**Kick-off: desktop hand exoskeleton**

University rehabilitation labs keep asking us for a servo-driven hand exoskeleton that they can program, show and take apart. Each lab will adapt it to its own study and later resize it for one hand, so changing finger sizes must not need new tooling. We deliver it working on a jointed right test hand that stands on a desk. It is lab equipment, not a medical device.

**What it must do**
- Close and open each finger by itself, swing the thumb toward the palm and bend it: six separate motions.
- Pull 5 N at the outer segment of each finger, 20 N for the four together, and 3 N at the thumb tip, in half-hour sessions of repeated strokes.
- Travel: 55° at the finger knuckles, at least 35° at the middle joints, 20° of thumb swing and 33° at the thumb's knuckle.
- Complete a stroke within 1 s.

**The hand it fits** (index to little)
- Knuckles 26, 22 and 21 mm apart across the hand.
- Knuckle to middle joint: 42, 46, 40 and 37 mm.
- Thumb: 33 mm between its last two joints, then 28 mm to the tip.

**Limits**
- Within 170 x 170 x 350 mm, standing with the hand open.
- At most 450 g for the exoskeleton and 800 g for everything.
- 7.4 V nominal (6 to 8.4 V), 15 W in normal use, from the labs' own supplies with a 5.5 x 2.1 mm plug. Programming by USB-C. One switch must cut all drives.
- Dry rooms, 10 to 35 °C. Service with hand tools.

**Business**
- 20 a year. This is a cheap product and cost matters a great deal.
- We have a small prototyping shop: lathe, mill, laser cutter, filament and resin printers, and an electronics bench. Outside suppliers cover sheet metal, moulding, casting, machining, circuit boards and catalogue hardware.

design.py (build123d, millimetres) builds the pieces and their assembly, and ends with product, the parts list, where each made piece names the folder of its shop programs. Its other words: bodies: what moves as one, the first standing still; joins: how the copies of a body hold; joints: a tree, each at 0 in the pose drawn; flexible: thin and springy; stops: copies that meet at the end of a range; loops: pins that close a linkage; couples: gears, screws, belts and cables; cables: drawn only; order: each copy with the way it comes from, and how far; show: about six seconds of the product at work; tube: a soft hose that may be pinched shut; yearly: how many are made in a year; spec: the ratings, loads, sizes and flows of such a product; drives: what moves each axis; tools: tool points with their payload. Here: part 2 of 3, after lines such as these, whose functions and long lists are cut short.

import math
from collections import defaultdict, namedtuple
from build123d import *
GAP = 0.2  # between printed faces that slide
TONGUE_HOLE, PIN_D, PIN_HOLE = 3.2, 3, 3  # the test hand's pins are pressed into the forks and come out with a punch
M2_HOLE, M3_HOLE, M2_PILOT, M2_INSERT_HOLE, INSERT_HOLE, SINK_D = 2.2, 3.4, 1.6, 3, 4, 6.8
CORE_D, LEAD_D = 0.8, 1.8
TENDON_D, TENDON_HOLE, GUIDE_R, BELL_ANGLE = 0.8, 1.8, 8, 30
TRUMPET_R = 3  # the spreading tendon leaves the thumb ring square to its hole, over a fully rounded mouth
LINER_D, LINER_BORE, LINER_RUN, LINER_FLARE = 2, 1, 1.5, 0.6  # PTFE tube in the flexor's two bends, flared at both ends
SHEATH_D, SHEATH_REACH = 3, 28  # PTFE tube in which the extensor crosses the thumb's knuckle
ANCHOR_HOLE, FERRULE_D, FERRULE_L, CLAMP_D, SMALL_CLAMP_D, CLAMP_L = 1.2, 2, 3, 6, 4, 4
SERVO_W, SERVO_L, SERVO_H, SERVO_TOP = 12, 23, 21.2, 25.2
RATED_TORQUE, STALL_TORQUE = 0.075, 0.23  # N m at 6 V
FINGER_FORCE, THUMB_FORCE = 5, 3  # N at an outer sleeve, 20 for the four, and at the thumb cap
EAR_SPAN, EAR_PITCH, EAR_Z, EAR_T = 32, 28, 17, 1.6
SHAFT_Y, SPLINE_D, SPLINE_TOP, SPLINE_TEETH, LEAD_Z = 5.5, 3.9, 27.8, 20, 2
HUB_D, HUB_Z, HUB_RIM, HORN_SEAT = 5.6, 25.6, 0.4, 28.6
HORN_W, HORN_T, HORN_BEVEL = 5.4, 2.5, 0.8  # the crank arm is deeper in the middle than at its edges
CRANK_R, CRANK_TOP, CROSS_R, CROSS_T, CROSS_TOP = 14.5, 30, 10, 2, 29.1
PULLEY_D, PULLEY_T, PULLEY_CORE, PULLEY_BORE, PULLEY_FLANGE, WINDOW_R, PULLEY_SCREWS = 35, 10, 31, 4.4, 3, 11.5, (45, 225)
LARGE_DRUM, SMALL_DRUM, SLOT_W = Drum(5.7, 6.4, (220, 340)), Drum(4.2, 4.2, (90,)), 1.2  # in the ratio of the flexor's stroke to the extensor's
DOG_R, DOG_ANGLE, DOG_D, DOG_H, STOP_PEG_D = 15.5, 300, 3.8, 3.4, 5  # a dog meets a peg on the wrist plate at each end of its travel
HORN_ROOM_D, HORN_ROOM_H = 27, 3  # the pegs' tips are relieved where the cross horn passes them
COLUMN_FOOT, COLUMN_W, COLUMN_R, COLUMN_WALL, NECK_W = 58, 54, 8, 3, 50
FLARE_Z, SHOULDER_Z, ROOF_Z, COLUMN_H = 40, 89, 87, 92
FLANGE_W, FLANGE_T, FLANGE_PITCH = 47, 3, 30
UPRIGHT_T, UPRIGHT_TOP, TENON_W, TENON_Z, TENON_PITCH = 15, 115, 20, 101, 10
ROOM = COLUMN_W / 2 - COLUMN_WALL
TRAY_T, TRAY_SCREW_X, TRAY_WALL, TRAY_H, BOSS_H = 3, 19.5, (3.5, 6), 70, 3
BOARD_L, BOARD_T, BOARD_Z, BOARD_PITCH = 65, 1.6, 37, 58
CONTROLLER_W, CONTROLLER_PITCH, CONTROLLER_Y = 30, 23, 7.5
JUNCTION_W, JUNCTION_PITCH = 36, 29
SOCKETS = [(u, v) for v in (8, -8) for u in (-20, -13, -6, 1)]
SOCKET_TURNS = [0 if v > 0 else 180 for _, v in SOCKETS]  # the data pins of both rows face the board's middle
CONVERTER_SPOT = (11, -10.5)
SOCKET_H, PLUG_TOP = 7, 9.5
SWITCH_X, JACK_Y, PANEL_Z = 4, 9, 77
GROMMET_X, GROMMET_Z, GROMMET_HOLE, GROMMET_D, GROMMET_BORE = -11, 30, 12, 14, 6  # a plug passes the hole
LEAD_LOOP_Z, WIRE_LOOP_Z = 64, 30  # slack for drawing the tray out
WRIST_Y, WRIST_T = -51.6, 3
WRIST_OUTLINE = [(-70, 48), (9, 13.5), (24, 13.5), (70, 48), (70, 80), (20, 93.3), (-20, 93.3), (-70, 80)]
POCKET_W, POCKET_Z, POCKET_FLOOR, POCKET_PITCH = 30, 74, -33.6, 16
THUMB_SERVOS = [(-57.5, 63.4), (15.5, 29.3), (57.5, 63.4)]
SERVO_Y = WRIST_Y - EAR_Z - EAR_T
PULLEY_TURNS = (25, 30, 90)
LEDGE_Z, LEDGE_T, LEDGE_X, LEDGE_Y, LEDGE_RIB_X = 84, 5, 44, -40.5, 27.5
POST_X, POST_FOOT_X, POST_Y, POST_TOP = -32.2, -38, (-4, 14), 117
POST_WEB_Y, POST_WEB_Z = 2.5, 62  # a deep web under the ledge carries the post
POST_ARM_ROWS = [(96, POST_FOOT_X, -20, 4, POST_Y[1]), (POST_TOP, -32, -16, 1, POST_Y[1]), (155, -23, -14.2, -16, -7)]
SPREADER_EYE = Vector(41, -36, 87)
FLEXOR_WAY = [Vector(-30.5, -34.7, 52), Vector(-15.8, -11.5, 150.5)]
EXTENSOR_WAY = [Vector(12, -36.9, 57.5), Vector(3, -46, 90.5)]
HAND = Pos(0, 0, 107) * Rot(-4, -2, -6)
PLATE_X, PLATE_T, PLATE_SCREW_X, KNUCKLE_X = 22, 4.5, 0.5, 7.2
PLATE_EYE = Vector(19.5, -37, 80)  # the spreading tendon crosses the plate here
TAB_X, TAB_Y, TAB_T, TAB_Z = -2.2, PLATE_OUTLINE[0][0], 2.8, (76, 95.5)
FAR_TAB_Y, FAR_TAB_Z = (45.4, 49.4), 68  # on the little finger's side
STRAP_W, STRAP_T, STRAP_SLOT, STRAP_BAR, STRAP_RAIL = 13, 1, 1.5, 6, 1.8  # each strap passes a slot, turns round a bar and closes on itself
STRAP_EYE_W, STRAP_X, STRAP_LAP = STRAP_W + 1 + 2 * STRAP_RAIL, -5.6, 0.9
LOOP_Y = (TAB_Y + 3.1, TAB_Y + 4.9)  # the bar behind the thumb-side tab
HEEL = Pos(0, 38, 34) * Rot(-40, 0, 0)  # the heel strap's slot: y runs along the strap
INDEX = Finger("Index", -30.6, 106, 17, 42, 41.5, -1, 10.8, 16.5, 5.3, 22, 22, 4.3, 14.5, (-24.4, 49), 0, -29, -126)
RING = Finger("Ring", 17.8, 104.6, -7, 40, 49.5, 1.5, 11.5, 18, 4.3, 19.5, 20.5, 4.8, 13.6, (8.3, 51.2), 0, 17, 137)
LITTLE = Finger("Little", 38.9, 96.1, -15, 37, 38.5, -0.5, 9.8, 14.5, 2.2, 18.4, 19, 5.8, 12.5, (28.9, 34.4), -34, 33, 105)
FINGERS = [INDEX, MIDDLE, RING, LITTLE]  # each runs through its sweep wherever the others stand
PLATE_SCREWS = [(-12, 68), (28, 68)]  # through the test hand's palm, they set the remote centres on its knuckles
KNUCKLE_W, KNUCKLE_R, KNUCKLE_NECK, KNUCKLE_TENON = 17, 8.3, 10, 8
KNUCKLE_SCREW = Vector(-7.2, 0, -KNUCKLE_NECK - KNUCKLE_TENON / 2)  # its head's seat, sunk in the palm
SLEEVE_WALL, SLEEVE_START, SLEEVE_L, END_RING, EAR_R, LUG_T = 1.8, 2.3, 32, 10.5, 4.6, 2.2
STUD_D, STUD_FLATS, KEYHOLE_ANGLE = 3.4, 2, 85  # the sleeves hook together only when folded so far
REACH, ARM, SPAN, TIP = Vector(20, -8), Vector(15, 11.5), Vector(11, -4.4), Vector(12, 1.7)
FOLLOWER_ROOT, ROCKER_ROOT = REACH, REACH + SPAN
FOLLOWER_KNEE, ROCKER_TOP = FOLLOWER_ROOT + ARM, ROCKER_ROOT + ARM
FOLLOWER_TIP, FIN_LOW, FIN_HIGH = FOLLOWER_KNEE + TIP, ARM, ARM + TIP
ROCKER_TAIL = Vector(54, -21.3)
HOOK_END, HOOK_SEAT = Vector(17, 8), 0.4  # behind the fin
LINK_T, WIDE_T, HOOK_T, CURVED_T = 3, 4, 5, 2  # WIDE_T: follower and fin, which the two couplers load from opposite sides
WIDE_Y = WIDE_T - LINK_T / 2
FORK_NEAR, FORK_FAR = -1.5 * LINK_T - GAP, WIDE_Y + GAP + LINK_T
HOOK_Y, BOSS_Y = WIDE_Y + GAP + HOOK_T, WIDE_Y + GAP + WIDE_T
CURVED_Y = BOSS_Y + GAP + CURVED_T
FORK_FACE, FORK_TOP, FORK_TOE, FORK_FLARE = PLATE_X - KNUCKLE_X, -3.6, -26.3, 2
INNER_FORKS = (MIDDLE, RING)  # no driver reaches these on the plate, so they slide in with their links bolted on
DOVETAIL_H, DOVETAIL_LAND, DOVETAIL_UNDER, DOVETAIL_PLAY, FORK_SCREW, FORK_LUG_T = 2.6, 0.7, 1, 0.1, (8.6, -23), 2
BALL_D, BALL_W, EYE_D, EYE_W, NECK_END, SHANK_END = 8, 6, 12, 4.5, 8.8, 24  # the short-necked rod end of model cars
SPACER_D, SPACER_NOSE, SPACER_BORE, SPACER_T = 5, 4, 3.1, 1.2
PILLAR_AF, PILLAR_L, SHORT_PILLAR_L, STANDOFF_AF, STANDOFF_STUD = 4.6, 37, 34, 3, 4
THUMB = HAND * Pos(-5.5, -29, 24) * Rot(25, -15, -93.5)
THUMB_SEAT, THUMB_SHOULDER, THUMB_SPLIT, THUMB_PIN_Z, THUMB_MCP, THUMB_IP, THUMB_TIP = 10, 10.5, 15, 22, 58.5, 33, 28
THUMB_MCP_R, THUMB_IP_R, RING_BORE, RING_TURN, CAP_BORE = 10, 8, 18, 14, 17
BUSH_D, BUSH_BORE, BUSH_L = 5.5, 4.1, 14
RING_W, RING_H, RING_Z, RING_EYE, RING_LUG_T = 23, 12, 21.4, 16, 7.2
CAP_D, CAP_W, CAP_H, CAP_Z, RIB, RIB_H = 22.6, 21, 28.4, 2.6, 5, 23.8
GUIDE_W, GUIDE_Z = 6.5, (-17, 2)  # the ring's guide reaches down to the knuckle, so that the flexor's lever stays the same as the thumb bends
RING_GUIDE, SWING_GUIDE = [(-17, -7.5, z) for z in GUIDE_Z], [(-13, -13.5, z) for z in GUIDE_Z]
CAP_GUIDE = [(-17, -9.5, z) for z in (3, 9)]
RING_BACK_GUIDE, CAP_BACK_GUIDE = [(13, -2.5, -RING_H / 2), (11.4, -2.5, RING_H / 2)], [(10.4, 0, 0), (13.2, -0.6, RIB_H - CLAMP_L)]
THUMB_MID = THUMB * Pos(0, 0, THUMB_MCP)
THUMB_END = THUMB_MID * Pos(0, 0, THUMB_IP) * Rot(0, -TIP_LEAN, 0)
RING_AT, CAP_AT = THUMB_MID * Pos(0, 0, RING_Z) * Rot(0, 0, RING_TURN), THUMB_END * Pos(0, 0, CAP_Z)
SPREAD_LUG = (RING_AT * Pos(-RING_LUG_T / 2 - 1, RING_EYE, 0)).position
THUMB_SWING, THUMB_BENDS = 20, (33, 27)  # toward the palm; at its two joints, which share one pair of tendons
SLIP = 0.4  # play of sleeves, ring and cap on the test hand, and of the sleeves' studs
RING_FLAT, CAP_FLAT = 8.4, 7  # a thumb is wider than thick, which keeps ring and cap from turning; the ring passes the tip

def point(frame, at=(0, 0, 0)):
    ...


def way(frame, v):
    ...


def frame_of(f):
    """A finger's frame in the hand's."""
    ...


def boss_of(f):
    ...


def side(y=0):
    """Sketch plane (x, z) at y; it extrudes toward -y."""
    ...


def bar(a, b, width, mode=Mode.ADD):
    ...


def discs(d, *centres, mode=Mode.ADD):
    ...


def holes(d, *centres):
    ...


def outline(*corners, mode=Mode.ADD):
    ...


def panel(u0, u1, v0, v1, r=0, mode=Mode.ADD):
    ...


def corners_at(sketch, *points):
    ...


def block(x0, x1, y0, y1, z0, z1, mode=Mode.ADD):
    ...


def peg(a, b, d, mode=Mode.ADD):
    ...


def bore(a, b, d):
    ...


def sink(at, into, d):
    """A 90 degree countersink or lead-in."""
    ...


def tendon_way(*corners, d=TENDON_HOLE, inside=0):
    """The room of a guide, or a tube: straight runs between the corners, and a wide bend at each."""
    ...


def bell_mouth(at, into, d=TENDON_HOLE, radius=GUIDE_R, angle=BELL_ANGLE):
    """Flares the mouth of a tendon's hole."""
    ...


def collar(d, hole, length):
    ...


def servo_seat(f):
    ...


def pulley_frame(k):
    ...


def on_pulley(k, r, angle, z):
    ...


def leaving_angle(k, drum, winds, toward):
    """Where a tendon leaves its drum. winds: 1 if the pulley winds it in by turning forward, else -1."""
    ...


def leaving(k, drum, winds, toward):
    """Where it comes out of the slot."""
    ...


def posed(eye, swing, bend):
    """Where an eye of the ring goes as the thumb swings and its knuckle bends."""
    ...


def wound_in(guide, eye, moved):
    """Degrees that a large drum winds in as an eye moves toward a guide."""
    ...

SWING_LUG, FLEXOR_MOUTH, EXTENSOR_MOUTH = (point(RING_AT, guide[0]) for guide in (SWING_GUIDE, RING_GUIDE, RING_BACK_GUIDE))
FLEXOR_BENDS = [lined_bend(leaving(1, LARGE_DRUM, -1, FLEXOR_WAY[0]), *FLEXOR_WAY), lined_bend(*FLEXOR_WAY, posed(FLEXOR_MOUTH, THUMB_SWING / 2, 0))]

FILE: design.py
TIP_SWEEP = wound_in(point(RING_AT, RING_GUIDE[1]), *[point(THUMB_END * Rot(0, -bend, 0) * Pos(0, 0, CAP_Z), CAP_GUIDE[0]) for bend in (0, THUMB_BENDS[1])])
BEND_SWEEP = -wound_in(FLEXOR_WAY[-1], FLEXOR_MOUTH, posed(FLEXOR_MOUTH, 0, THUMB_BENDS[0])) - TIP_SWEEP
# Each pulley's angle at the corners of the thumb's travel: spread and straight, spread and bent, swung in and straight, swung in and bent
CORNERS = [(swing, bend) for swing in (0, THUMB_SWING) for bend in (0, THUMB_BENDS[0])]
PULLEY_ANGLES = [[wound_in(leaving(0, LARGE_DRUM, 1, SWING_LUG), SWING_LUG, posed(SWING_LUG, *pose)) for pose in CORNERS],
                 [0, BEND_SWEEP] * 2,
                 [-wound_in(point(HAND, PLATE_EYE), SPREAD_LUG, posed(SPREAD_LUG, *pose)) for pose in CORNERS]]
PULLEY_RANGES = [[min(angles), max(angles)] for angles in PULLEY_ANGLES]
SWING_SWEEP, SPREAD_SWEEP = PULLEY_ANGLES[0][2], PULLEY_ANGLES[2][2]


def make_wrist_plate():
    wall, clear, back, top, box = -COLUMN_W / 2, COLUMN_W / 2 + GAP, WRIST_Y + WRIST_T, LEDGE_Z + LEDGE_T, POCKET_W / 2 + WRIST_T
    lower, upper = FLEXOR_WAY
    with BuildPart() as p:
        with BuildSketch(side(WRIST_Y)) as plate:
            outline(*WRIST_OUTLINE)
            fillet(plate.vertices(), 3)
            with Locations(*THUMB_SERVOS):
                Rectangle(SERVO_W + 2 * GAP, SERVO_L + 2 * GAP, mode=Mode.SUBTRACT)
                holes(M2_HOLE, (0, EAR_PITCH / 2), (0, -EAR_PITCH / 2))
        extrude(amount=-WRIST_T)
        with BuildSketch(side(back)):
            panel(-box, box, POCKET_Z - box, POCKET_Z + box, 3)
        extrude(amount=back - wall)
        block(-box, box, LEDGE_Y, wall, top, POCKET_Z + box, Mode.SUBTRACT)
        with BuildSketch(Plane.XY.offset(LEDGE_Z)) as ledge:  # round the column
            outline((-LEDGE_X, LEDGE_Y), (LEDGE_X, LEDGE_Y), (LEDGE_X, -25), (clear - 1, -25), (clear - 1, -17), (0, -17),
                    (0, POST_Y[1]), (POST_FOOT_X, POST_Y[1]), (POST_FOOT_X, -22), (-LEDGE_X, -25))
            fillet(corners_at(ledge, (-LEDGE_X, LEDGE_Y), (LEDGE_X, LEDGE_Y), (LEDGE_X, -25), (-LEDGE_X, -25), (POST_FOOT_X, -22)), 3)
            RectangleRounded(2 * clear, 2 * clear, COLUMN_R, mode=Mode.SUBTRACT)
        extrude(amount=LEDGE_T)
        with BuildSketch(Plane.YZ):  # rib along its front
            outline((LEDGE_Y, top), (LEDGE_Y + 3, top), (LEDGE_Y + 1, POCKET_Z + box), (LEDGE_Y, POCKET_Z + box))
        extrude(amount=LEDGE_RIB_X, both=True)
        with BuildSketch(Plane.XY.offset(POST_WEB_Z)):  # web
            outline((POST_FOOT_X, back), (-box, back), (-box, POST_WEB_Y), (POST_FOOT_X, POST_WEB_Y))
            RectangleRounded(2 * clear, 2 * clear, COLUMN_R, mode=Mode.SUBTRACT)
        extrude(amount=LEDGE_Z - POST_WEB_Z)
        fillet(p.edges().filter_by(Axis.X).sort_by_distance((POST_X, POST_WEB_Y, LEDGE_Z))[0], 6)
        with BuildSketch(side(POST_Y[1])) as post:
            outline((POST_FOOT_X, top), (-clear, top), (-clear, POST_TOP), (POST_X, POST_TOP), (POST_X, 96))
            fillet(corners_at(post, (POST_X, 96)), 6)
        extrude(amount=POST_Y[1] - POST_Y[0])
        fillet(p.edges().group_by(Axis.Z)[-1].sort_by(Axis.Y)[0], 2.5)
        z, x, _, *ys = POST_ARM_ROWS[0]
        block(x, -clear, *ys, top, z)
        for z, *sides in POST_ARM_ROWS:
            with BuildSketch(Plane.XY.offset(z)):
                panel(*sides, 1.5)
        loft(ruled=True)
        with BuildSketch(side(back)):  # bosses round the liners
            outline((POST_FOOT_X, lower.Z - 7.5), (-box - 5, lower.Z - 7.5), (-box, POCKET_Z - box + 3), (-box, POST_WEB_Z), (POST_FOOT_X, POST_WEB_Z))
        extrude(amount=back - lower.Y - 4.5)
        block(POST_FOOT_X, -box, lower.Y - 2, wall, FLEXOR_BENDS[0][2].Z, POST_WEB_Z + 4, Mode.SUBTRACT)  # window for threading
        with BuildSketch(side(upper.Y + 4.5)):
            panel(upper.X - 7.5, upper.X + 2.1, upper.Z - 5.5, upper.Z + 6, 2)
        extrude(amount=11)
        for start, corner, end in FLEXOR_BENDS:
            add(tendon_way(start, corner, end, d=LINER_D + GAP), mode=Mode.SUBTRACT)
            for mouth in (start, end):
                bore(mouth, mouth + (mouth - corner).normalized() * 6, 2 * LINER_D)
        bore(FLEXOR_BENDS[0][2], FLEXOR_BENDS[1][0], LINER_D)
        touching = 2 * math.degrees(math.asin((DOG_D + STOP_PEG_D) / 4 / DOG_R))
        for k, ends in enumerate(PULLEY_RANGES):
            tips = [on_pulley(k, DOG_R, DOG_ANGLE + angle + s * touching, -0.8) for s, angle in zip((-1, 1), ends)]
            for tip in tips:
                peg((tip.X, back, tip.Z), tip, STOP_PEG_D)
            bore(point(pulley_frame(k)), point(pulley_frame(k), (0, 0, -HORN_ROOM_H)), HORN_ROOM_D)
        with BuildSketch(side(back)):  # the last two stand on the edges of their servo's window and brace each other
            bar(*[(tip.X, tip.Z) for tip in tips], 3)
        extrude(amount=-3)
        for deep, ceiling in ((LEDGE_Y, top), (POCKET_FLOOR, top - 2.2)):  # the pocket, lower under the ledge
            with BuildSketch(side(WRIST_Y)):
                panel(-POCKET_W / 2, POCKET_W / 2, POCKET_Z - POCKET_W / 2, ceiling, 3)
            extrude(amount=WRIST_Y - deep, mode=Mode.SUBTRACT)
        fillet(p.faces().sort_by_distance((0, POCKET_FLOOR, POCKET_Z))[0].edges(), 1.9)
        with BuildSketch(side(wall)):
            with Locations((0, POCKET_Z)), GridLocations(POCKET_PITCH, POCKET_PITCH, 2, 2):
                Circle(M3_HOLE / 2)
        extrude(amount=10, mode=Mode.SUBTRACT)
        with BuildSketch(side(WRIST_Y)):  # the controller's 58 x 23 pattern, for use off the pedestal
            with Locations(Pos(5, 62.2) * Rot(0, 0, 29.5)), GridLocations(BOARD_PITCH, CONTROLLER_PITCH, 2, 2):
                Circle(1.4)
        extrude(amount=-8, mode=Mode.SUBTRACT)
        add(tendon_way(leaving(1, SMALL_DRUM, 1, EXTENSOR_WAY[0]), *EXTENSOR_WAY, EXTENSOR_MOUTH), mode=Mode.SUBTRACT)
        add(tendon_way(leaving(2, LARGE_DRUM, -1, SPREADER_EYE), SPREADER_EYE, point(HAND, PLATE_EYE)), mode=Mode.SUBTRACT)
    return p.part


def make_pulley():
    rim, core, flare = PULLEY_D / 2, PULLEY_CORE / 2, 0.4
    with BuildPart() as p:
        with BuildSketch(side()):
            outline((PULLEY_BORE / 2, 0), (rim, 0), (rim, PULLEY_FLANGE - flare), (core, PULLEY_FLANGE), (core, PULLEY_T - PULLEY_FLANGE),
                    (rim, PULLEY_T - PULLEY_FLANGE + flare), (rim, PULLEY_T), (PULLEY_BORE / 2, PULLEY_T))
        revolve(axis=Axis.Z)
        for drum in (LARGE_DRUM, SMALL_DRUM):  # deep, narrow slots, which a slack tendon can't leave
            with BuildSketch(Plane.XY.offset(drum.z)):
                Circle(rim)
                holes(2 * drum.r - TENDON_D, (0, 0))
            extrude(amount=SLOT_W / 2, both=True, mode=Mode.SUBTRACT)
            for angle in drum.anchors:  # the tendon's end turns out through the outer face
                with Locations(Rot(0, 0, angle) * Pos(drum.r, 0, drum.z)):
                    bore((0, 0, 0), (0, 0, PULLEY_T), ANCHOR_HOLE)
                    sink((0, 0, SLOT_W / 2), (0, 0, 1), 2.4)
        with BuildSketch():
            discs(3.2, (WINDOW_R, 0), (-WINDOW_R, 0))
        extrude(amount=PULLEY_T, mode=Mode.SUBTRACT)
        with PolarLocations(CROSS_R, 2, start_angle=PULLEY_SCREWS[0]):  # inserts for the horn's screws
            bore((0, 0, 0), (0, 0, SMALL_DRUM.z), M2_INSERT_HOLE)
        with Locations(Rot(0, 0, DOG_ANGLE)):
            peg((DOG_R, 0, 0), (DOG_R, 0, -DOG_H), DOG_D)
    return p.part


def ferrule_seat(mouth, end, **flare):
    """A tendon's hole, flared where it comes in and counterbored for the ferrule on its end."""
    along = (Vector(end) - Vector(mouth)).normalized()
    bore(mouth, end, ANCHOR_HOLE)
    bell_mouth(mouth, along, ANCHOR_HOLE, **flare)
    bore(Vector(end) - along * FERRULE_L, end, FERRULE_D + GAP)


def make_thumb_ring():
    half, high = RING_W / 2, RING_H / 2
    with BuildPart() as p:
        with BuildSketch():
            RectangleRounded(RING_W, RING_W, 5)
        extrude(amount=high, both=True)
        with BuildSketch(Plane.YZ):  # side lugs
            RectangleRounded(2 * RING_EYE + 9, RING_H, 3)
        extrude(amount=RING_LUG_T / 2, both=True)
        ferrule_seat((-RING_LUG_T / 2, RING_EYE, 0), (RING_LUG_T / 2, RING_EYE, 0), radius=TRUMPET_R, angle=90)
        for top, y0, y1 in ((half + 5, -1, 1), (half + 6, 1, 3.3), (half + 6, -3.3, -1)):  # guide on the back: a groove between two notched cheeks
            with BuildSketch(side(y1)):
                panel(0, top, -high, high, 1.5)
                holes(7, (top + 1.6, 0))
            extrude(amount=y1 - y0)
        block(0, half + 4.5, RING_BACK_GUIDE[0][1] - 3, -3.3, -high, high)  # its far side is thickened round the sheath
        bore((half + 2.2, 0, 0), (half + 2.2, 5, 0), TENDON_HOLE)
        low, top = map(Vector, RING_BACK_GUIDE)
        bore(2 * low - top, 2 * top - low, SHEATH_D)
        flexor, swing = (Vector(guide[0][:2]) for guide in (RING_GUIDE, SWING_GUIDE))
        with BuildSketch(Plane.XY.offset(GUIDE_Z[0])):  # guide of the flexor and seat of the swinging tendon, on a web
            bar(flexor, swing, GUIDE_W)
        extrude(amount=GUIDE_Z[1] - GUIDE_Z[0])
        with BuildSketch(Plane.XY.offset(-high)):
            outline((0, 0), (-half, 0), flexor, swing, (0, -RING_EYE))
        extrude(amount=GUIDE_Z[1] + high)
        bore(*RING_GUIDE, TENDON_HOLE)
        for mouth, s in zip(RING_GUIDE, (1, -1)):
            bell_mouth(mouth, (0, 0, s))
        ferrule_seat(*SWING_GUIDE)
        with BuildSketch():
            Circle((RING_BORE + SLIP) / 2)
            Rectangle(2 * RING_FLAT + SLIP, RING_W, mode=Mode.INTERSECT)
        extrude(amount=high, both=True, mode=Mode.SUBTRACT)
        sink((0, 0, high), (0, 0, -1), RING_BORE + 2)
    return p.part


def make_thumb_cap():
    back = CAP_D / 2
    with BuildPart() as p:
        with BuildSketch():
            RectangleRounded(CAP_D, CAP_W, 7.5)
        extrude(amount=CAP_H)
        with BuildSketch(side()) as profile:
            panel(-back, back, -10, CAP_H)
            fillet(corners_at(profile, (back, CAP_H)), 4.5)
            fillet(corners_at(profile, (-back, CAP_H)), 9)
        extrude(amount=CAP_W, both=True, mode=Mode.INTERSECT)
        block(back - 1, back + RIB, -RIB / 2, RIB / 2, 0, RIB_H)
        block(-4, 7, -1.8, 1.8, CAP_H - 1, CAP_H + RIB)
        low, top = map(Vector, CAP_BACK_GUIDE)
        bore(2 * low - top, top + (top - low).normalized(), ANCHOR_HOLE)
        bell_mouth(low - (top - low).normalized(), top - low, ANCHOR_HOLE)
        with BuildSketch(Plane.XY.offset(top.Z)):  # pocket for the extensor's clamp, open on the rib's far side
            bar((top.X, top.Y), (top.X, -RIB), SMALL_CLAMP_D + GAP)
        extrude(amount=2 * CLAMP_L, mode=Mode.SUBTRACT)
        bore((back + RIB / 2, -RIB, RIB_H - 1.9), (back + RIB / 2, RIB, RIB_H - 1.9), TENDON_HOLE)
        (x, y, low), (_, _, top) = CAP_GUIDE
        with BuildSketch(Plane.XY.offset(low)):  # lug for the flexor, beside the thumb's pad
            bar((x, y), (0, 0), GUIDE_W)
        extrude(amount=top - low)
        bore(*CAP_GUIDE, TENDON_HOLE)
        bell_mouth(CAP_GUIDE[0], (0, 0, 1))
        bore((-5, 0, CAP_H + 2), (8, 0, CAP_H + 2), ANCHOR_HOLE)
        bore((4.5, -RIB, CAP_H + RIB / 2), (4.5, RIB, CAP_H + RIB / 2), TENDON_HOLE)
        bore((0, 0, 0), (0, 0, THUMB_TIP - CAP_Z), CAP_BORE + SLIP)
        chamfer(p.faces().sort_by_distance((0, 0, THUMB_TIP - CAP_Z))[0].edges(), 3)
        for s in (1, -1):
            block(s * (CAP_FLAT + SLIP / 2), s * (back - 2.5), -5.5, 5.5, 0, THUMB_TIP - CAP_Z - 1)
        sink((0, 0, 0), (0, 0, 1), CAP_BORE + 1.6)
    return p.part


# ---------------------------------------------------------------- bought parts
def spline():
    outline(*[Vector(SPLINE_D / 2 - 0.2 * (k % 2), 0).rotate(Axis.Z, k * 180 / SPLINE_TEETH) for k in range(2 * SPLINE_TEETH)])


def make_servo_case():
    with BuildPart() as p:
        with BuildSketch():
            RectangleRounded(SERVO_W, SERVO_L, 0.9)
        extrude(amount=SERVO_H)
        chamfer(p.edges().group_by(Axis.Z)[0], 0.3)
        for z in (6, 15.3):  # seams of the three-part case
            with BuildSketch(Plane.XY.offset(z)):
                Rectangle(SERVO_W + 1, SERVO_L + 1)
                RectangleRounded(SERVO_W - 0.3, SERVO_L - 0.3, 0.8, mode=Mode.SUBTRACT)
            extrude(amount=0.2, mode=Mode.SUBTRACT)
        with BuildSketch(Plane.XY.offset(EAR_Z)):
            RectangleRounded(SERVO_W - 0.6, EAR_SPAN, 1)
            holes(2.1, (0, EAR_PITCH / 2), (0, -EAR_PITCH / 2))
        extrude(amount=EAR_T)
        with BuildSketch(Plane.XY.offset(EAR_Z)):  # the ears are sunk between a rim and a boss
            for s in (1, -1):
                panel(-4.7, 4.7, s * SERVO_L / 2, s * (EAR_SPAN / 2 - 0.7))
                holes(4.2, (0, s * EAR_PITCH / 2))
        extrude(amount=0.5, mode=Mode.SUBTRACT)
        with BuildSketch(Plane.XY.offset(SERVO_H)):  # gear tower
            discs(SERVO_W - 0.3, (0, SHAFT_Y))
        extrude(amount=SERVO_TOP - SERVO_H)
        bore((0, SHAFT_Y, SERVO_H - 2), (0, SHAFT_Y, SERVO_TOP), 4.1)
        with BuildSketch():  # notched corners with the heads of the four case screws
            with GridLocations(SERVO_W, SERVO_L, 2, 2):
                RectangleRounded(6.8, 6.8, 1.6)
        extrude(amount=1.4, mode=Mode.SUBTRACT)
        with BuildSketch(Plane.XY.offset(1.4)):
            with GridLocations(SERVO_W - 3.4, SERVO_L - 3.4, 2, 2):
                Circle(1.25)
                Rectangle(1.5, 0.4, mode=Mode.SUBTRACT)
                Rectangle(0.4, 1.5, mode=Mode.SUBTRACT)
        extrude(amount=-0.9)
        block(-2.2, 2.2, SERVO_L / 2 - 0.4, SERVO_L / 2, 1.5, 6, Mode.SUBTRACT)  # recess in the cover's end
        for s in (1, -1):  # outlets of the lead
            block(s * 1, s * 4.3, -SERVO_L / 2 - 0.4, 0, LEAD_Z - 0.6, LEAD_Z + 1.4)
    return p.part


def make_servo_output():
    with BuildPart() as p:
        peg((0, 0, SERVO_H - 2), (0, 0, HUB_Z), 4)
        with BuildSketch(Plane.XY.offset(HUB_Z)):
            spline()
        extrude(amount=SPLINE_TOP - HUB_Z)
        bore((0, 0, SPLINE_TOP), (0, 0, SPLINE_TOP - 4.5), 2)
    return p.part


def horn_hub(top):
    peg((0, 0, HUB_Z), (0, 0, top), HUB_D)
    with BuildSketch(Plane.XY.offset(HUB_Z)) as teeth:
        spline()
    extrude(teeth.sketch, SPLINE_TOP - HUB_Z, mode=Mode.SUBTRACT)
    bore((0, 0, HUB_Z), (0, 0, top), M2_HOLE)
    bore((0, 0, HORN_SEAT), (0, 0, top), 4.2)


def make_crank_arm():  # glass-filled: the overhung ball bends it with 17 MPa at FINGER_FORCE, and 76 with the servo stalled near dead centre
    with BuildPart() as p:
        with BuildSketch(Plane.XY.offset(CRANK_TOP)):
            bar((0, 0), (0, CRANK_R), HORN_W)
        extrude(amount=-HORN_T)
        chamfer(p.edges().group_by(Axis.Z)[0], HORN_BEVEL)
        peg((0, CRANK_R, CRANK_TOP), (0, CRANK_R, CRANK_TOP - HORN_T), HUB_D)
        for y, d in ((6.5, 1), (9, 1), (CRANK_R, 3.1)):
            bore((0, y, CRANK_TOP), (0, y, CRANK_TOP - HORN_T), d)
        horn_hub(CRANK_TOP + HUB_RIM)
    return p.part


def make_cross_horn():
    with BuildPart() as p:
        with BuildSketch(Plane.XY.offset(CROSS_TOP)):
            for turn in (45, 135):
                SlotCenterToCenter(2 * CROSS_R + 1, 4.6, rotation=turn)
            with PolarLocations(CROSS_R, 4, start_angle=45):
                Circle(1.2, mode=Mode.SUBTRACT)
        extrude(amount=-CROSS_T)
        horn_hub(CROSS_TOP)
    return p.part


def make_rod_end_eye():
    """Shank along +x."""
    with BuildPart() as p:
        with BuildSketch(side()) as rim:
            panel(0, EYE_D / 2, -EYE_W / 2, EYE_W / 2)
            fillet(rim.vertices().group_by(Axis.X)[-1], 1.3)
        revolve(axis=Axis.Z)
        for x, w, t in ((3.3, 9.6, EYE_W - 0.4), (NECK_END, 4.2, 3.8)):
            with BuildSketch(Plane.YZ.offset(x)) as neck:
                Rectangle(w, t)
                chamfer(neck.vertices(), 1.1)
        loft()
        peg((NECK_END - 1.2, 0, 0), (NECK_END, 0, 0), 4.6)
        peg((NECK_END, 0, 0), (SHANK_END, 0, 0), 3)
        Sphere(BALL_D / 2 + 0.03, mode=Mode.SUBTRACT)
        for s in (1, -1):
            bore((0, 0, s * 1.5), (0, 0, s * EYE_W), 9.2)
    return p.part


def make_rod_end_ball():
    with BuildPart() as p:
        Sphere(BALL_D / 2)
        Box(EYE_D, EYE_D, BALL_W, mode=Mode.INTERSECT)
        Hole(1.53)
    return p.part


def make_standoff():
    with BuildPart() as p:
        with BuildSketch():
            RegularPolygon(STANDOFF_AF / 2, 6, major_radius=False)
        extrude(amount=EAR_Z)
        peg((0, 0, 0), (0, 0, -STANDOFF_STUD), 2)
        bore((0, 0, EAR_Z), (0, 0, EAR_Z - 6), 2)
    return p.part


def screw(d, length, head):
    """Bearing face (a countersunk head's top) at z = 0, shank toward -z."""
    r = d / 2
    rims = {"cap": [(r, 0), (0.75 * d + 0.5, 0), (0.75 * d + 0.5, 0.9 * d), (0.65 * d + 0.5, d), (0, d)],
            "low": [(r, 0), (2.75, 0), (2.75, 1.7), (2.45, 2), (0, 2)],
            "sunk": [(r, -0.62 * d), (1.12 * d, 0), (0, 0)],
            "button": [(r, 0), (2.85, 0), (2.85, 0.3), (2.2, 1.1), (1.3, 1.65), (0, 1.65)],
            "pan": [(r, 0), (r + 1, 0), (r + 1, 0.8), (r + 0.3, 1.6), (0, 1.6)]}[head]
    with BuildPart() as p:
        with BuildSketch(side()):
            outline((0, -length), (r - 0.3, -length), (r, 0.3 - length), *rims)
        revolve(axis=Axis.Z)
        with BuildSketch(Plane.XY.offset(rims[-1][1])):
            if head == "pan":
                Rectangle(2.2, 0.5)
                Rectangle(0.5, 2.2)
            else:
                RegularPolygon(d / 4 + 0.5 if head == "cap" else 1, 6, major_radius=False)
        extrude(amount=-0.55 * d if head == "cap" else -1.1, mode=Mode.SUBTRACT)
    return p.part


def set_screw(d, length):
    with BuildPart() as p:
        peg((0, 0, 0), (0, 0, -length), d)
        chamfer(p.edges().sort_by(Axis.Z)[0], 0.12 * d)
        with BuildSketch():
            RegularPolygon(0.225 * d, 6, major_radius=False)
        extrude(amount=-0.6 * d, mode=Mode.SUBTRACT)
    return p.part


def nut(d, flats, high, crown=0):
    with BuildPart() as p:
        with BuildSketch(side()):
            outline((d / 2, 0), (flats / 2, 0), (0.6 * flats, 0.4), (0.6 * flats, high - 0.4), (flats / 2, high), (d / 2, high))
            if crown:
                r = flats / 2 - 0.15
                outline((d / 2, high), (r, high), (r, high + 0.7 * crown), (0.85 * r, high + crown), (d / 2, high + crown))
        revolve(axis=Axis.Z)
        with BuildSketch():
            RegularPolygon(flats / 2 + 0.005, 6, major_radius=False)
        extrude(amount=high + crown, mode=Mode.INTERSECT)
    return p.part


def dowel(length):
    with BuildPart() as p:
        peg((0, 0, 0), (0, 0, length), PIN_D)
        chamfer(p.edges().filter_by(GeomType.CIRCLE), 0.3)
    return p.part


def make_ferrule():  # crimped on a tendon's end
    return collar(FERRULE_D, TENDON_D, FERRULE_L)


def tendon_clamp(d):  # its set screw holds the tendon at any length
    with BuildPart() as p:
        add(collar(d, ANCHOR_HOLE, CLAMP_L))
        bore((0, 0, CLAMP_L / 2), (d / 2, 0, CLAMP_L / 2), 2)
    return p.part


def insert(d, length):
    with BuildPart() as p:
        peg((0, 0, 0), (0, 0, -length), d + 1)
        Hole(d / 2)
    return p.part


def band(*corners):
    """A strap's section along its middle line."""
    for a, b in zip(corners, corners[1:]):
        bar(a, b, STRAP_T)


def make_palm_strap():
    half, top, second = STRAP_T / 2, TAB_X + STRAP_BAR + STRAP_T / 2, STRAP_X - STRAP_LAP
    near, far = [z + STRAP_EYE_W / 2 for z in (TAB_Z[0], FAR_TAB_Z)]
    with BuildPart() as p:
        with BuildSketch(Plane.XY.offset(FAR_TAB_Z)):
            for s, (inner, outer), flat in ((-1, reversed(LOOP_Y), -26), (1, FAR_TAB_Y, 36)):
                inner, outer = inner - s * half, outer + s * half
                band((STRAP_X, -s), (STRAP_X, flat), (TAB_X - 1, inner), (top, inner), (top, outer), (TAB_X - 0.5, outer), (second, flat + 2 * s), (second, flat - 20 * s))
        extrude(amount=2 * STRAP_EYE_W)
        with BuildSketch(Plane.YZ):  # it slants like the row of knuckles
            middle = [(-50, near), (-33, near), (43, far), (55, far)]
            outline(*[(y, z - STRAP_W / 2) for y, z in middle], *[(y, z + STRAP_W / 2) for y, z in reversed(middle)])
        extrude(amount=20, both=True, mode=Mode.INTERSECT)
    return p.part


def make_heel_strap():  # from the palm strap across the heel of the hand: it keeps the plate's wrist end down as the fingers are opened
    inner, outer, top, third = STRAP_SLOT - STRAP_T / 2, STRAP_SLOT + PLATE_T + STRAP_T / 2, PLATE_X + STRAP_T / 2, STRAP_X - STRAP_LAP - STRAP_T
    with BuildPart() as p:
        with BuildSketch():
            band((third, -80), (third, -56), (-10.1, -35), (-10.2, -24), (-9.7, -8), (-7.5, -3), (-3, inner), (top, inner), (top, outer),
                 (PLATE_X - PLATE_T - 0.5, outer), (12, inner + STRAP_LAP), (-3, inner + STRAP_LAP))
        extrude(amount=STRAP_W / 2, both=True)
    return p.part


def liner(start, corner, end):
    with BuildPart() as p:
        add(tendon_way(start, corner, end, d=LINER_D, inside=LINER_BORE))
        for mouth in (start, end):
            with Locations(Plane(mouth, z_dir=mouth - corner)):
                for d, mode in ((LINER_D, Mode.ADD), (LINER_BORE, Mode.SUBTRACT)):
                    Cone(d / 2, d / 2 + LINER_FLARE, LINER_FLARE, align=(Align.CENTER, Align.CENTER, Align.MIN), mode=mode)
    return p.part


def make_controller():
    with BuildPart() as p:
        with BuildSketch():
            RectangleRounded(BOARD_L, CONTROLLER_W, 2.5)
            with GridLocations(BOARD_PITCH, CONTROLLER_PITCH, 2, 2):
                Circle(1.35, mode=Mode.SUBTRACT)
        extrude(amount=BOARD_T)
        block(-24, -2, -3, 14, BOARD_T, BOARD_T + 3.2)  # radio module
        block(8, 17, -15.5, -8, BOARD_T, BOARD_T + 3.3)  # USB-C
        block(8.4, 16.6, -15.5, -9, BOARD_T + 0.4, BOARD_T + 2.9, Mode.SUBTRACT)
        block(-22, -8, -13, -4, BOARD_T, BOARD_T + 11)  # 5.5 x 2.1 jack
        bore((-22, -8.5, BOARD_T + 6.5), (-12, -8.5, BOARD_T + 6.5), 6)
        block(20, 31, -5, 5, BOARD_T, BOARD_T + 5)  # bus socket and its plug in one
    return p.part


def make_step_up_converter():  # soldered flat on the junction board
    with BuildPart() as p:
        block(-4, 4, -6.5, 6.5, 0, 1)
        block(-2.5, 2.5, -2.5, 2.5, 1, 3.5)  # coil
    return p.part


def make_bus_socket():  # keyed, 2.5 mm pitch
    with BuildPart() as p:
        block(-2.9, 2.9, -5, 5, 0, SOCKET_H)
        block(-2.1, 2.1, -4.2, 4.2, 2, SOCKET_H, Mode.SUBTRACT)
        block(0, 3, -1, 1, 3, SOCKET_H, Mode.SUBTRACT)
    return p.part


def make_bus_plug():
    with BuildPart() as p:
        block(-2.11, 2.11, -4.21, 4.21, 2, PLUG_TOP)
        block(0, 2.8, -0.9, 0.9, 3.2, PLUG_TOP)
    return p.part

def make_power_switch():
    with BuildPart() as p:
        block(-9.5, 9.5, -6.35, 6.35, -11, 0)
        block(-10.5, 10.5, -7.5, 7.5, 0, 2)
        with BuildSketch(side()):
            outline((-8.3, 2), (8.3, 2), (8.3, 5), (0, 3.2), (-8.3, 3))
        extrude(amount=5, both=True)
        for x in (-3.5, 3.5):
            block(x - 0.4, x + 0.4, -2.4, 2.4, -17, -11)
    return p.part


def make_power_jack():  # 5.5 x 2.1 panel socket
    with BuildPart() as p:
        with BuildSketch(side()):
            outline((0, -13), (3.25, -13), (3.25, -8), (4, -8), (4, 0), (5, 0), (5, 2), (2.85, 2), (2.85, -8), (1, -8), (1, 1), (0, 1))
        revolve(axis=Axis.Z)
    return p.part


def make_grommet():
    with BuildPart() as p:
        with BuildSketch(side()):  # the slit by which it goes round the leads is closed
            panel(GROMMET_BORE / 2, GROMMET_D / 2, -COLUMN_WALL - 1, 1, 0.4)
            panel(GROMMET_HOLE / 2, GROMMET_D, -COLUMN_WALL, 0, mode=Mode.SUBTRACT)
        revolve(axis=Axis.Z)
    return p.part


def make_cable_tie():  # behind a grommet it takes a pull on the leads
    with BuildPart() as p:
        add(collar(6.4, 4.4, 2.5))
        block(-6.6, -2.8, -2.2, 2.2, 0, 4)
    return p.part


# ---------------------------------------------------------------- places, joints and order of assembly
PLACES, BODIES = defaultdict(list), defaultdict(list, frame=[])
JOINS, JOINTS, LOOPS, STOPS, DRIVES, TOOLS, ORDER = [], [], [], [], [], [], []
X, Y, Z, WORLD = Vector(1, 0, 0), Vector(0, 1, 0), Vector(0, 0, 1), Location()
HEAT_SET = "press"  # the inserts' knurls are melted into the plastic
THREAD_LOCK = "glue"  # a thread locker that hand tools undo
DRAWN_ON = "rests"  # the tendons keep the thumb's ring and cap down on their seats


def facing(at, z_dir):
    return Plane(at, z_dir=z_dir).location


def fit(steps, piece, place, body="frame", come=Z, travel=30, frame=None, join=None, path=None):
    """Places a copy and adds its step. It comes from `come` (or along `path`) in `frame`, or else in its own coordinates."""
    PLACES[piece].append(place)
    name, frame = f"{piece}-{len(PLACES[piece])}", place if frame is None else frame
    BODIES[body].append(name)
    if not steps:
        steps.append({"put": [name]})
    elif path:
        steps.append({"put": [name], "path": [way(frame, move) for move in path]})
    elif come is None:  # the other part of a bought unit
        steps[-1]["put"].append(name)
    else:
        steps.append({"put": [name], "from": way(frame, come), "travel": travel})
    if join:
        JOINS.append([name, *join])
    return name


def fit_group(steps, name, group, come, travel):
    steps += [{"group": name, "steps": group}, {"put": ["@" + name], "from": come, "travel": travel}]


def hinge(name, on, moves, frame, at=(0, 0, 0), axis=-Y, **more):
    JOINTS.append({"name": name, "type": "hinge", "on": on, "moves": moves, "at": point(frame, at), "axis": way(frame, axis), **more})


def loop(a, b, frame, at, **more):
    LOOPS.append({"between": [a, b], "at": point(frame, at), "axis": way(frame, -Y), **more})


def fit_servo(steps, seat, come, joint, turn, **travel):
    """A servo with its driven hinge; gives its shaft's frame and its output."""
    shaft = seat * Pos(0, SHAFT_Y, 0) * Rot(0, 0, turn)
    case = fit(steps, "Servo case", seat, come=come, travel=40)
    output = fit(steps, "Servo output", shaft, joint, come=None)
    hinge(joint, "frame", joint, shaft, (0, 0, SERVO_TOP), Z, **travel)
    DRIVES.append({"joint": joint, "by": [case, output], "rated": RATED_TORQUE, "peak": STALL_TORQUE, "speed": 600, "brake": False})
    return shaft, output


# Pedestal with its inserts and grommets
pedestal = fit(ORDER, "Pedestal", WORLD)
POCKET_HOLES = [(s * POCKET_PITCH / 2, POCKET_Z + t * POCKET_PITCH / 2) for s in (-1, 1) for t in (-1, 1)]
for x, z in POCKET_HOLES:
    fit(ORDER, "Insert M3x6", facing((x, -COLUMN_W / 2, z), -Y), join=(pedestal, HEAT_SET))
for s in (-1, 1):
    fit(ORDER, "Insert M3x6", facing((s * TRAY_SCREW_X, 0, TRAY_T), -Z), join=(pedestal, HEAT_SET))
    fit(ORDER, "Grommet", facing((GROMMET_X, s * COLUMN_W / 2, GROMMET_Z), s * Y))

# Wrist adapter and palm, screwed on from inside the pedestal
adapter = fit(ORDER, "Wrist adapter", WORLD)
for x, y in [(s * FLANGE_PITCH / 2, t * FLANGE_PITCH / 2) for s in (-1, 1) for t in (-1, 1)]:
    fit(ORDER, "Insert M3x3", facing((x, y, COLUMN_H + FLANGE_T), Z), join=(adapter, HEAT_SET))
    fit(ORDER, "Screw M3x8", facing((x, y, ROOF_Z), -Z), travel=110)
palm = fit(steps := [], "Palm", WORLD)
for s in (-1, 1):
    fit(steps, "Insert M3x6", facing((0, s * TENON_PITCH / 2, TENON_Z), -Z), join=(palm, HEAT_SET))
fit(steps, "Insert M4x12", THUMB * facing((-THUMB_SEAT - GAP, 0, 0), X), join=(palm, HEAT_SET))
fit_group(ORDER, "palm", steps, Z, 40)
for s in (-1, 1):
    fit(ORDER, "Screw M3x20", facing((0, s * TENON_PITCH / 2, ROOF_Z), -Z), travel=120)


def fit_digit(f):
    """One jointed finger of the test hand."""
    frame, n, steps = HAND * frame_of(f), f.name.lower(), []
    middle = frame * Pos(f.mid, 0, f.pip)
    knuckle = fit(steps, "Knuckle", frame)
    fit(steps, "Insert M3x6", frame * facing((-KNUCKLE_TENON / 2, 0, KNUCKLE_SCREW.Z), -X), join=(knuckle, HEAT_SET))
    inner = fit(steps, f"{f.name} inner phalanx", frame, f"{n} phalanx")
    fit(steps, "Pin 3x16", frame * facing((0, 8, 0), -Y), join=(knuckle, "press"))
    fit(steps, f"{f.name} outer phalanx", middle, f"{n} tip")
    fit(steps, "Pin 3x12", middle * facing((0, 6, 0), -Y), f"{n} phalanx", join=(inner, "press"))
    fit_group(ORDER, f"{n} finger", steps, way(frame, Z), 120)
    fit(ORDER, "Screw M3x8", frame * facing(KNUCKLE_SCREW, -X), travel=40)
    hinge(f"{n} MCP", "frame", f"{n} phalanx", frame)
    hinge(f"{n} PIP", f"{n} phalanx", f"{n} tip", middle)


def fit_linkage(f):
    """Sleeves and links of one finger: joined aside, slid on to the finger, then fixed to the back plate."""
    frame, n, steps, hook_steps = HAND * frame_of(f), f.name.lower(), [], []
    middle = frame * Pos(f.mid, 0, f.pip)
    rocker, follower, coupler, hook, bow, sleeve, tip = (f"{n} {b}" for b in ("rocker", "follower", "coupler", "hook", "curved link", "sleeve", "tip"))
    spot = lambda at, y=0: (at.X, y, at.Y)
    layer = lambda y: frame * Pos(0, y, 0) * Rot(90, 0, 0)

    def bolt(steps, piece, at, head, tail, body):
        """A greased pivot screw and its lock nut, which is set GAP short of tight and leaves the joint free."""
        out = 1 if head > tail else -1
        seat = lambda y, s: frame * Plane(spot(at, y), x_dir=spot(REACH), z_dir=s * Y).location
        name = fit(steps, piece, seat(head, out), body)
        fit(steps, "Lock nut M3", seat(tail, -out), body, path=[5.7 * Z, way(seat(tail, -out).inverse() * frame, 60 * X)] if steps is ORDER else None)
        return name

    fit(steps, f"{f.name} inner sleeve", frame, sleeve)
    outer = fit(steps, f"{f.name} outer sleeve", middle, tip, Z.rotate(Axis.Y, -KEYHOLE_ANGLE))  # a loose fit on the finger, with which it moves as one
    steps[-1]["turn"] = {"at": point(middle), "axis": way(middle, -Y), "angle": KEYHOLE_ANGLE}
    long_coupler = fit(steps, "Long coupler", layer(FORK_NEAR + LINK_T), coupler)
    bolt(steps, "Sunk screw M3x12", FIN_LOW, WIDE_Y, FORK_NEAR, sleeve)
    fit(steps, "Follower rocker", layer(WIDE_Y), follower, -Z)
    bolt(steps, "Screw M3x12", FOLLOWER_KNEE, FORK_NEAR, WIDE_Y, follower)
    fit(steps, "Drive rocker", layer(LINK_T / 2), rocker, -Z)
    bolt(steps, "Screw M3x12", ROCKER_TOP, FORK_NEAR, WIDE_Y, rocker)
    fit(hook_steps, "Hooked coupler", layer(HOOK_Y), hook)
    fit(hook_steps, f"{f.name} curved link", layer(CURVED_Y), bow, -Z)
    bolt(hook_steps, "Sunk screw M3x10", HOOK_END, WIDE_Y + GAP + HOOK_SEAT, CURVED_Y, hook)
    fit_group(steps, f"{n} hook links", hook_steps, way(frame, Y), 30)
    stop_screw = bolt(steps, "Screw M3x14", FOLLOWER_TIP, -LINK_T / 2, HOOK_Y, hook)
    STOPS.append({"joint": f"{n} crank", "at": 0, "between": [long_coupler, stop_screw]})
    bolt(steps, "Screw M3x14", FIN_HIGH, -LINK_T / 2, HOOK_Y, hook)
    bolt(steps, "Screw M3x20", boss_of(f), -BOSS_Y, CURVED_Y, tip)
    fit_group(ORDER, f"{n} linkage", steps, way(frame, Z), 130)
    if f in INNER_FORKS:  # lifted over the finger's last knuckle, then along the dovetail
        ORDER[-1] = {"put": ORDER[-1]["put"], "path": [way(frame, move) for move in (24 * Z, 0.6 * X, 110 * Z)]}
        fit(steps, "Fork", frame, come=-X)
        fit(ORDER, "Screw M2x6", frame * facing((FORK_FACE + FORK_LUG_T, *FORK_SCREW), X), travel=60)
    for at in (FOLLOWER_ROOT, ROCKER_ROOT):
        bolt(steps if f in INNER_FORKS else ORDER, "Screw M3x16", at, *((FORK_FAR, FORK_NEAR) if f is LITTLE else (FORK_NEAR, FORK_FAR)), "frame")
    hinge(rocker, "frame", rocker, frame, spot(ROCKER_ROOT))
    hinge(follower, "frame", follower, frame, spot(FOLLOWER_ROOT))
    hinge(coupler, rocker, coupler, frame, spot(ROCKER_TOP))
    hinge(hook, follower, hook, frame, spot(FOLLOWER_TIP))
    hinge(sleeve, coupler, sleeve, frame, spot(FIN_LOW))
    hinge(bow, hook, bow, frame, spot(HOOK_END, BOSS_Y))
    loop(coupler, follower, frame, spot(FOLLOWER_KNEE))
    loop(hook, sleeve, frame, spot(FIN_HIGH))
    loop(sleeve, tip, middle, (0, 0, 0))
    loop(bow, tip, frame, spot(boss_of(f), BOSS_Y))
    TOOLS.append({"on": outer, "at": point(middle, (0, 0, SLEEVE_L / 2)), "payload_kg": FINGER_FORCE / 10})


def fit_push_rod(f, shaft, output):
    """Crank, ball-ended rod, whose length is set in half turns, and the bolt to the rocker's tail."""
    frame, n, steps = HAND * frame_of(f), f.name.lower(), []
    crank, rod, rocker = f"{n} crank", f"{n} rod", f"{n} rocker"
    ball_y = -LINK_T / 2 - SPACER_T - BALL_W / 2 if f.fan > 0 else WIDE_Y + BALL_W / 2  # on a spacer, or on the rocker's hub
    tail = lambda y, z_dir: frame * facing((ROCKER_TAIL.X, y, ROCKER_TAIL.Y), z_dir)
    low, high = shaft * Pos(0, CRANK_R, CRANK_TOP + BALL_W / 2), tail(ball_y, Y)
    along = (point(high) - point(low)).normalized()

    def eye(ball, toward):
        axis = way(ball, Z)
        return Plane(point(ball), x_dir=toward, z_dir=axis - toward * axis.dot(toward)).location

    piece, length = ("Short rod pillar", SHORT_PILLAR_L) if f in (INDEX, RING) else ("Rod pillar", PILLAR_L)
    rod_pillar = fit(steps, piece, Plane((point(low) + point(high) - along * length) / 2, x_dir=way(eye(low, along), Z), z_dir=along).location, rod)
    for ball, toward, body in ((low, along, crank), (high, -along, rocker)):
        fit(steps, "Rod end eye", eye(ball, toward), rod, -X, join=(rod_pillar, THREAD_LOCK))
        fit(steps, "Rod end ball", ball, body, come=None)
    fit(steps, "Crank arm", shaft, crank, -Z)
    fit(steps, "Rod screw M3x14", low * facing((0, 0, -BALL_W / 2 - HORN_T), -Z), crank)
    fit(steps, "Lock nut M3", low * Pos(0, 0, BALL_W / 2), crank)
    fit_group(ORDER, f"{n} push rod", steps, way(HAND, X), 40)
    fit(ORDER, "Screw M2x4", shaft * Pos(0, 0, HORN_SEAT), crank, join=(output, THREAD_LOCK))
    spacers = [(-LINK_T / 2, -Y)] if f.fan > 0 else []
    head_y = min(ball_y - BALL_W / 2, -LINK_T / 2)
    if f is INDEX:  # its rod end tilts by 24 degrees; the others stay under 14
        head_y -= SPACER_T
        spacers.append((head_y, Y))
    if f is RING:  # a spacer under its head draws the screw's tip clear of the little finger's screw
        spacers.append((head_y, -Y))
        head_y -= SPACER_T
    for y, nose in spacers:
        fit(ORDER, "Ball spacer", tail(y, nose), rocker, (X - Z).normalized() if nose == -Y else -Y, frame=frame)
    fit(ORDER, "Lock nut M3", tail(max(ball_y + BALL_W / 2, WIDE_Y), Y), rocker, X, frame=frame)
    fit(ORDER, "Rod screw M3x18" if f is INDEX else "Rod screw M3x16", tail(head_y, -Y), rocker)
    JOINTS.append({"name": rod, "type": "ball", "on": crank, "moves": rod, "at": point(low), "axis": way(low, Z)})
    loop(rod, rocker, high, (0, 0, 0), type="ball")


# Test hand's fingers, then the finger module from the little finger to the index
for f in FINGERS:
    fit_digit(f)
back_plate = fit(steps := [], "Back plate", HAND)
for y, z in PLATE_SCREWS:
    fit(steps, "Insert M3x3", HAND * facing((PLATE_X - PLATE_T, y, z), -X), join=(back_plate, HEAT_SET))
for place in ([servo_seat(f) * Pos(0, s * EAR_PITCH / 2, 0) for f in FINGERS for s in (-1, 1)]
              + [frame_of(f) * facing((FORK_FACE, *FORK_SCREW), X) for f in INNER_FORKS]):
    fit(steps, "Insert M2x4", HAND * place, join=(back_plate, HEAT_SET))
fit_group(ORDER, "back plate", steps, way(HAND, X), 50)
for y, z in PLATE_SCREWS:
    fit(ORDER, "Screw M3x20", HAND * facing((PLATE_SCREW_X, y, z), -X), travel=40)
for strap, place in (("Palm strap", HAND), ("Heel strap", HAND * HEEL)):  # wound round the plate's bars and closed on themselves
    ORDER.append({"put": [fit([], strap, place, join=(back_plate, "tie"))], "in_place": "threaded"})
JOINS.append(["Heel strap-1", "Palm strap-1", "sew"])
SHAFTS = {}
for f in FINGERS:
    seat = HAND * servo_seat(f)
    standoffs = {s: fit(ORDER, "Standoff", seat * Pos(0, s * EAR_PITCH / 2, 0)) for s in (-1, 1)}
    SHAFTS[f] = fit_servo(ORDER, seat, Z, f"{f.name.lower()} crank", f.crank - f.servo_turn, range=sorted((0, f.sweep)))
    for s in (-1, 1):  # screws in the servo's ears
        fit(ORDER, "Screw M2x6", seat * Pos(0, s * EAR_PITCH / 2, EAR_Z + EAR_T), join=(standoffs[s], THREAD_LOCK))
for f in reversed(FINGERS):
    fit_linkage(f)
    fit_push_rod(f, *SHAFTS[f])

# Wrist plate with three servos and pulleys
wrist_plate = fit(steps := [], "Wrist plate", WORLD)
for piece in ("Lower liner", "Upper liner"):  # flared with a hot awl once it is through
    steps.append({"put": [fit([], piece, WORLD)], "in_place": "threaded"})
WRIST_SEATS = [Plane((x, SERVO_Y, z), x_dir=-X, z_dir=Y).location for x, z in THUMB_SERVOS]
for k, (seat, ends) in enumerate(zip(WRIST_SEATS, PULLEY_RANGES)):
    body = f"thumb pulley {k + 1}"
    shaft, output = fit_servo(steps, seat, -Z, body, PULLEY_TURNS[k], range=ends)
    for s in (-1, 1):  # screws in the servo's ears
        fit(steps, "Screw M2x8", seat * facing((0, s * EAR_PITCH / 2, EAR_Z), -Z))
        fit(steps, "Lock nut M2", seat * Pos(0, s * EAR_PITCH / 2, EAR_Z + EAR_T + WRIST_T))
    pulley = fit(pulley_steps := [], "Pulley", pulley_frame(k), body)
    STOPS += [{"joint": body, "at": end, "between": [pulley, wrist_plate]} for end in ends]
    horn_holes = [pulley_frame(k) * Rot(0, 0, turn) * facing((CROSS_R, 0, 0), -Z) for turn in PULLEY_SCREWS]
    for place in horn_holes:
        fit(pulley_steps, "Insert M2x3", place, body, join=(pulley, HEAT_SET))
    fit(pulley_steps, "Cross horn", shaft, body, -Z)
    for place in horn_holes:
        fit(pulley_steps, "Pulley screw", place * Pos(0, 0, CROSS_T), body)
    if k == 1:
        for drum in (LARGE_DRUM, SMALL_DRUM):
            fit(pulley_steps, "Ferrule", facing(on_pulley(k, drum.r, drum.anchors[0], PULLEY_T), Y), body)
    fit_group(steps, body, pulley_steps, Y, 30)
    fit(steps, "Screw M2x4", shaft * Pos(0, 0, HORN_SEAT), body, join=(output, THREAD_LOCK))
fit_group(ORDER, "thumb module", steps, -Y, 70)
for x, z in POCKET_HOLES:  # screws in the pocket
    fit(ORDER, "Button screw M3x12", facing((x, POCKET_FLOOR, z), -Y), travel=40)

# Thumb with its ring and cap
root = fit(steps := [], "Thumb root", THUMB, "thumb")
metacarpal = fit(steps, "Thumb metacarpal", THUMB, "thumb")
fit(steps, "Pin 3x20", THUMB * facing((0, 10, THUMB_PIN_Z), -Y), "thumb", join=(metacarpal, "press"))
phalanx = fit(steps, "Thumb phalanx", THUMB_MID, "thumb phalanx")
fit(steps, "Pin 3x16", THUMB_MID * facing((0, 8, 0), -Y), "thumb phalanx", join=(phalanx, "press"))
thumb_tip = fit(steps, "Thumb tip", THUMB_END, "thumb tip")
fit(steps, "Pin 3x16", THUMB_END * facing((0, 8, 0), -Y), "thumb tip", join=(thumb_tip, "press"))
ring = fit(steps, "Thumb ring", RING_AT, "thumb phalanx", frame=WORLD, join=(phalanx, DRAWN_ON),
           path=[way(THUMB_MID, (THUMB_IP - RING_Z) * Z), way(THUMB_END, 40 * Z)])
cap = fit(steps, "Thumb cap", CAP_AT, "thumb tip", travel=40, join=(thumb_tip, DRAWN_ON))
fit_group(ORDER, "thumb", steps, way(THUMB, X), 40)
fit(ORDER, "Thumb bush", THUMB * facing((-THUMB_SEAT - GAP, 0, 0), X))
fit(ORDER, "Screw M4x25", THUMB * facing((BUSH_L - THUMB_SEAT - GAP, 0, 0), X))
hinge("thumb swing", "frame", "thumb", THUMB, axis=X)
hinge("thumb MCP", "thumb", "thumb phalanx", THUMB_MID)
hinge("thumb IP", "thumb phalanx", "thumb tip", THUMB_END)
TOOLS.append({"on": cap, "at": point(CAP_AT, (0, 0, CAP_H / 2)), "payload_kg": THUMB_FORCE / 10})

# The tendons' ends: each has a ferrule on one, crimped on the bench, and on the other a clamp by which it is set, reset and undone
for seat in (Pos(SWING_GUIDE[1]) * Pos(0, 0, -FERRULE_L), facing((RING_LUG_T / 2 - FERRULE_L, RING_EYE, 0), X)):
    fit(ORDER, "Ferrule", RING_AT * seat, "thumb phalanx", travel=5)
for piece, place, body in (("Tendon clamp", CAP_AT * Pos(CAP_GUIDE[1]) * Rot(0, 0, -90), "thumb tip"),
                           ("Small tendon clamp", CAP_AT * Pos(CAP_BACK_GUIDE[1]) * Rot(0, 0, -90), "thumb tip"),
                           *[("Tendon clamp", pulley_frame(k) * Rot(0, 0, angle) * Pos(LARGE_DRUM.r, 0, PULLEY_T), f"thumb pulley {k + 1}")
                             for k, angle in zip((0, 2), LARGE_DRUM.anchors)]):
    fit(ORDER, piece, place, body)
    fit(ORDER, "Set screw M2x3", place * facing((TENDON_D / 2 + 3, 0, CLAMP_L / 2), X), body, travel=10)

# Switch, jack and the boards on their tray
fit(ORDER, "Power jack", facing((-COLUMN_W / 2, JACK_Y, PANEL_Z), -X))
fit(ORDER, "Jack nut", facing((-ROOM, JACK_Y, PANEL_Z), X), frame=WORLD, path=[14 * X, -100 * Z])
fit(ORDER, "Power switch", Pos(SWITCH_X, COLUMN_W / 2, PANEL_Z) * Rot(-90, 0, 0), join=(pedestal, "snap"))
for s in (-1, 1):
    behind_grommet = Plane((GROMMET_X, s * (ROOM - 1), GROMMET_Z), x_dir=X, z_dir=-s * Y).location
    ORDER.append({"put": [fit([], "Cable tie", behind_grommet)], "in_place": "tied"})
fit(steps := [], "Board tray", WORLD)
JUNCTION_AT = Plane((TRAY_WALL[0] - BOSS_H, 0, BOARD_Z), x_dir=Z, z_dir=-X).location
CONTROLLER_AT = Plane((TRAY_WALL[1] + BOSS_H, CONTROLLER_Y, BOARD_Z), x_dir=Z, z_dir=X).location
for piece, place, pitch in (("Junction board", JUNCTION_AT, JUNCTION_PITCH), ("Controller", CONTROLLER_AT, CONTROLLER_PITCH)):
    fit(steps, piece, place)
    for hole in GridLocations(BOARD_PITCH, pitch, 2, 2).local_locations:
        fit(steps, "Board screw", place * hole * Pos(0, 0, BOARD_T))
fit(steps, "Step-up converter", JUNCTION_AT * Pos(*CONVERTER_SPOT, BOARD_T), join=("Junction board-1", "solder"))
for (u, v), turn in zip(SOCKETS, SOCKET_TURNS):
    place = JUNCTION_AT * Pos(u, v, BOARD_T) * Rot(0, 0, turn)
    socket = fit(steps, "Bus socket", place, join=("Junction board-1", "solder"))
    fit(steps, "Bus plug", place, join=(socket, "press"))  # a friction lock that is unplugged by hand
fit_group(ORDER, "electrics", steps, -Z, 80)
for s in (-1, 1):
    fit(ORDER, "Tray screw", facing((s * TRAY_SCREW_X, 0, 0), -Z))


# ---------------------------------------------------------------- tendons and leads
def on(body, frame, *points):
    return [(body, point(frame, at)) for at in points]


def cable(d, finish, corners, bend=3.2):
    """A cable along straight runs between corners, each rounded to so many diameters."""
    runs = [(b - a).normalized() for (_, a), (_, b) in zip(corners, corners[1:])]
    through = [[*corners[0], runs[0]]]
    for (body, at), before, after in zip(corners[1:], runs, runs[1:]):
        back = max(bend * d * math.tan(math.radians(before.get_angle(after) / 2)), 0.6)
        through += [[body, at - before * back, before], [body, at + after * back, after]]
    return {"d": d, "finish": finish, "through": through + [[*corners[-1], runs[-1]]]}


def bus_lead(corners):
    """Ground, supply and data, bundled along one way."""
    middle = cable(CORE_D, None, corners, bend=4.5)["through"]
    across, cores = Plane((0, 0, 0), z_dir=middle[0][2]).x_dir, {"black": [], "red": [], "white": []}
    for (_, _, before), (body, at, run) in zip(middle[:1] + middle, middle):
        across -= (before + run) * (across.dot(run) / (1 + before.dot(run)))
        for k, through in enumerate(cores.values()):
            through.append([body, at + across.rotate(Axis((0, 0, 0), run), 120 * k) * (LEAD_D - CORE_D) / 2, run])
    return [{"d": CORE_D, "finish": f"{colour} plastic", "through": through} for colour, through in cores.items()]


def tendon(k, drum, anchor, end_z, winds, guides, thumb):
    """From its end on the outer face of pulley k, through an anchor hole, round the drum, through the fixed guides and along the thumb."""
    body, frame, turn_r, start = f"thumb pulley {k + 1}", pulley_frame(k), 3.2 * TENDON_D, drum.anchors[anchor]
    corners = [("frame", at) for at in guides] + thumb
    through = [[body, on_pulley(k, drum.r, start, z), way(frame, -Z)] for z in (end_z, drum.z + turn_r)]
    wrap = winds * (start - leaving_angle(k, drum, winds, corners[0][1])) % 360
    for turn in range(round(math.degrees(turn_r / drum.r)), round(wrap) - 10, 30):
        angle = start - winds * turn
        through.append([body, on_pulley(k, drum.r, angle, drum.z), way(frame * Rot(0, 0, angle), -winds * Y)])
    corners[:0] = [(body, on_pulley(k, drum.r, start - winds * wrap, drum.z)), ("frame", leaving(k, drum, winds, corners[0][1]))]
    wide, tight = (cable(TENDON_D, None, corners, bend)["through"] for bend in (GUIDE_R / TENDON_D, turn_r / TENDON_D))
    fixed = 2 * len(guides) + 3
    return {"d": TENDON_D, "finish": "light grey plastic", "through": through + wide[:fixed] + tight[fixed:]}


def pull_on_thumb(lug, source):
    return [("thumb", lug + (source - lug).normalized() * 15), ("thumb phalanx", lug)]


def over_knuckle(*reaches):
    """Points of the extensor so far below the ring, where it lies on the knuckle as that bends."""
    return [("thumb", EXTENSOR_MOUTH + (EXTENSOR_WAY[-1] - EXTENSOR_MOUTH).normalized() * reach) for reach in reaches]


def lane(k):
    """Where lead k lies in a bundle of four."""
    return LEAD_D / 2 * (-1) ** (k // 2 + 1), LEAD_D / 2 * (-1) ** k


def down_to_plug(k, s, top):
    (dx, dy), (u, v) = lane(k), SOCKETS[k + 4 * (s < 0)]
    plug = point(JUNCTION_AT, (u, v - s * (2 + dy), BOARD_T + PLUG_TOP))
    return on("frame", WORLD, (plug.X - 6 + dx, plug.Y, top), (plug.X - 6 + dx, plug.Y, plug.Z), plug)


def lead(k, s, corners):
    """A servo's lead: through the grommet on side s, over its loop of slack and down to plug k."""
    dx, dz = lane(k)
    x, z, top, y = GROMMET_X + dx, GROMMET_Z + dz, LEAD_LOOP_Z + dz, s * (15.5 + dz)
    return bus_lead(corners + on("frame", WORLD, (x, s * (34 - dz), z), (x, y, z), (x - 5, y, top)) + down_to_plug(k, s, top))
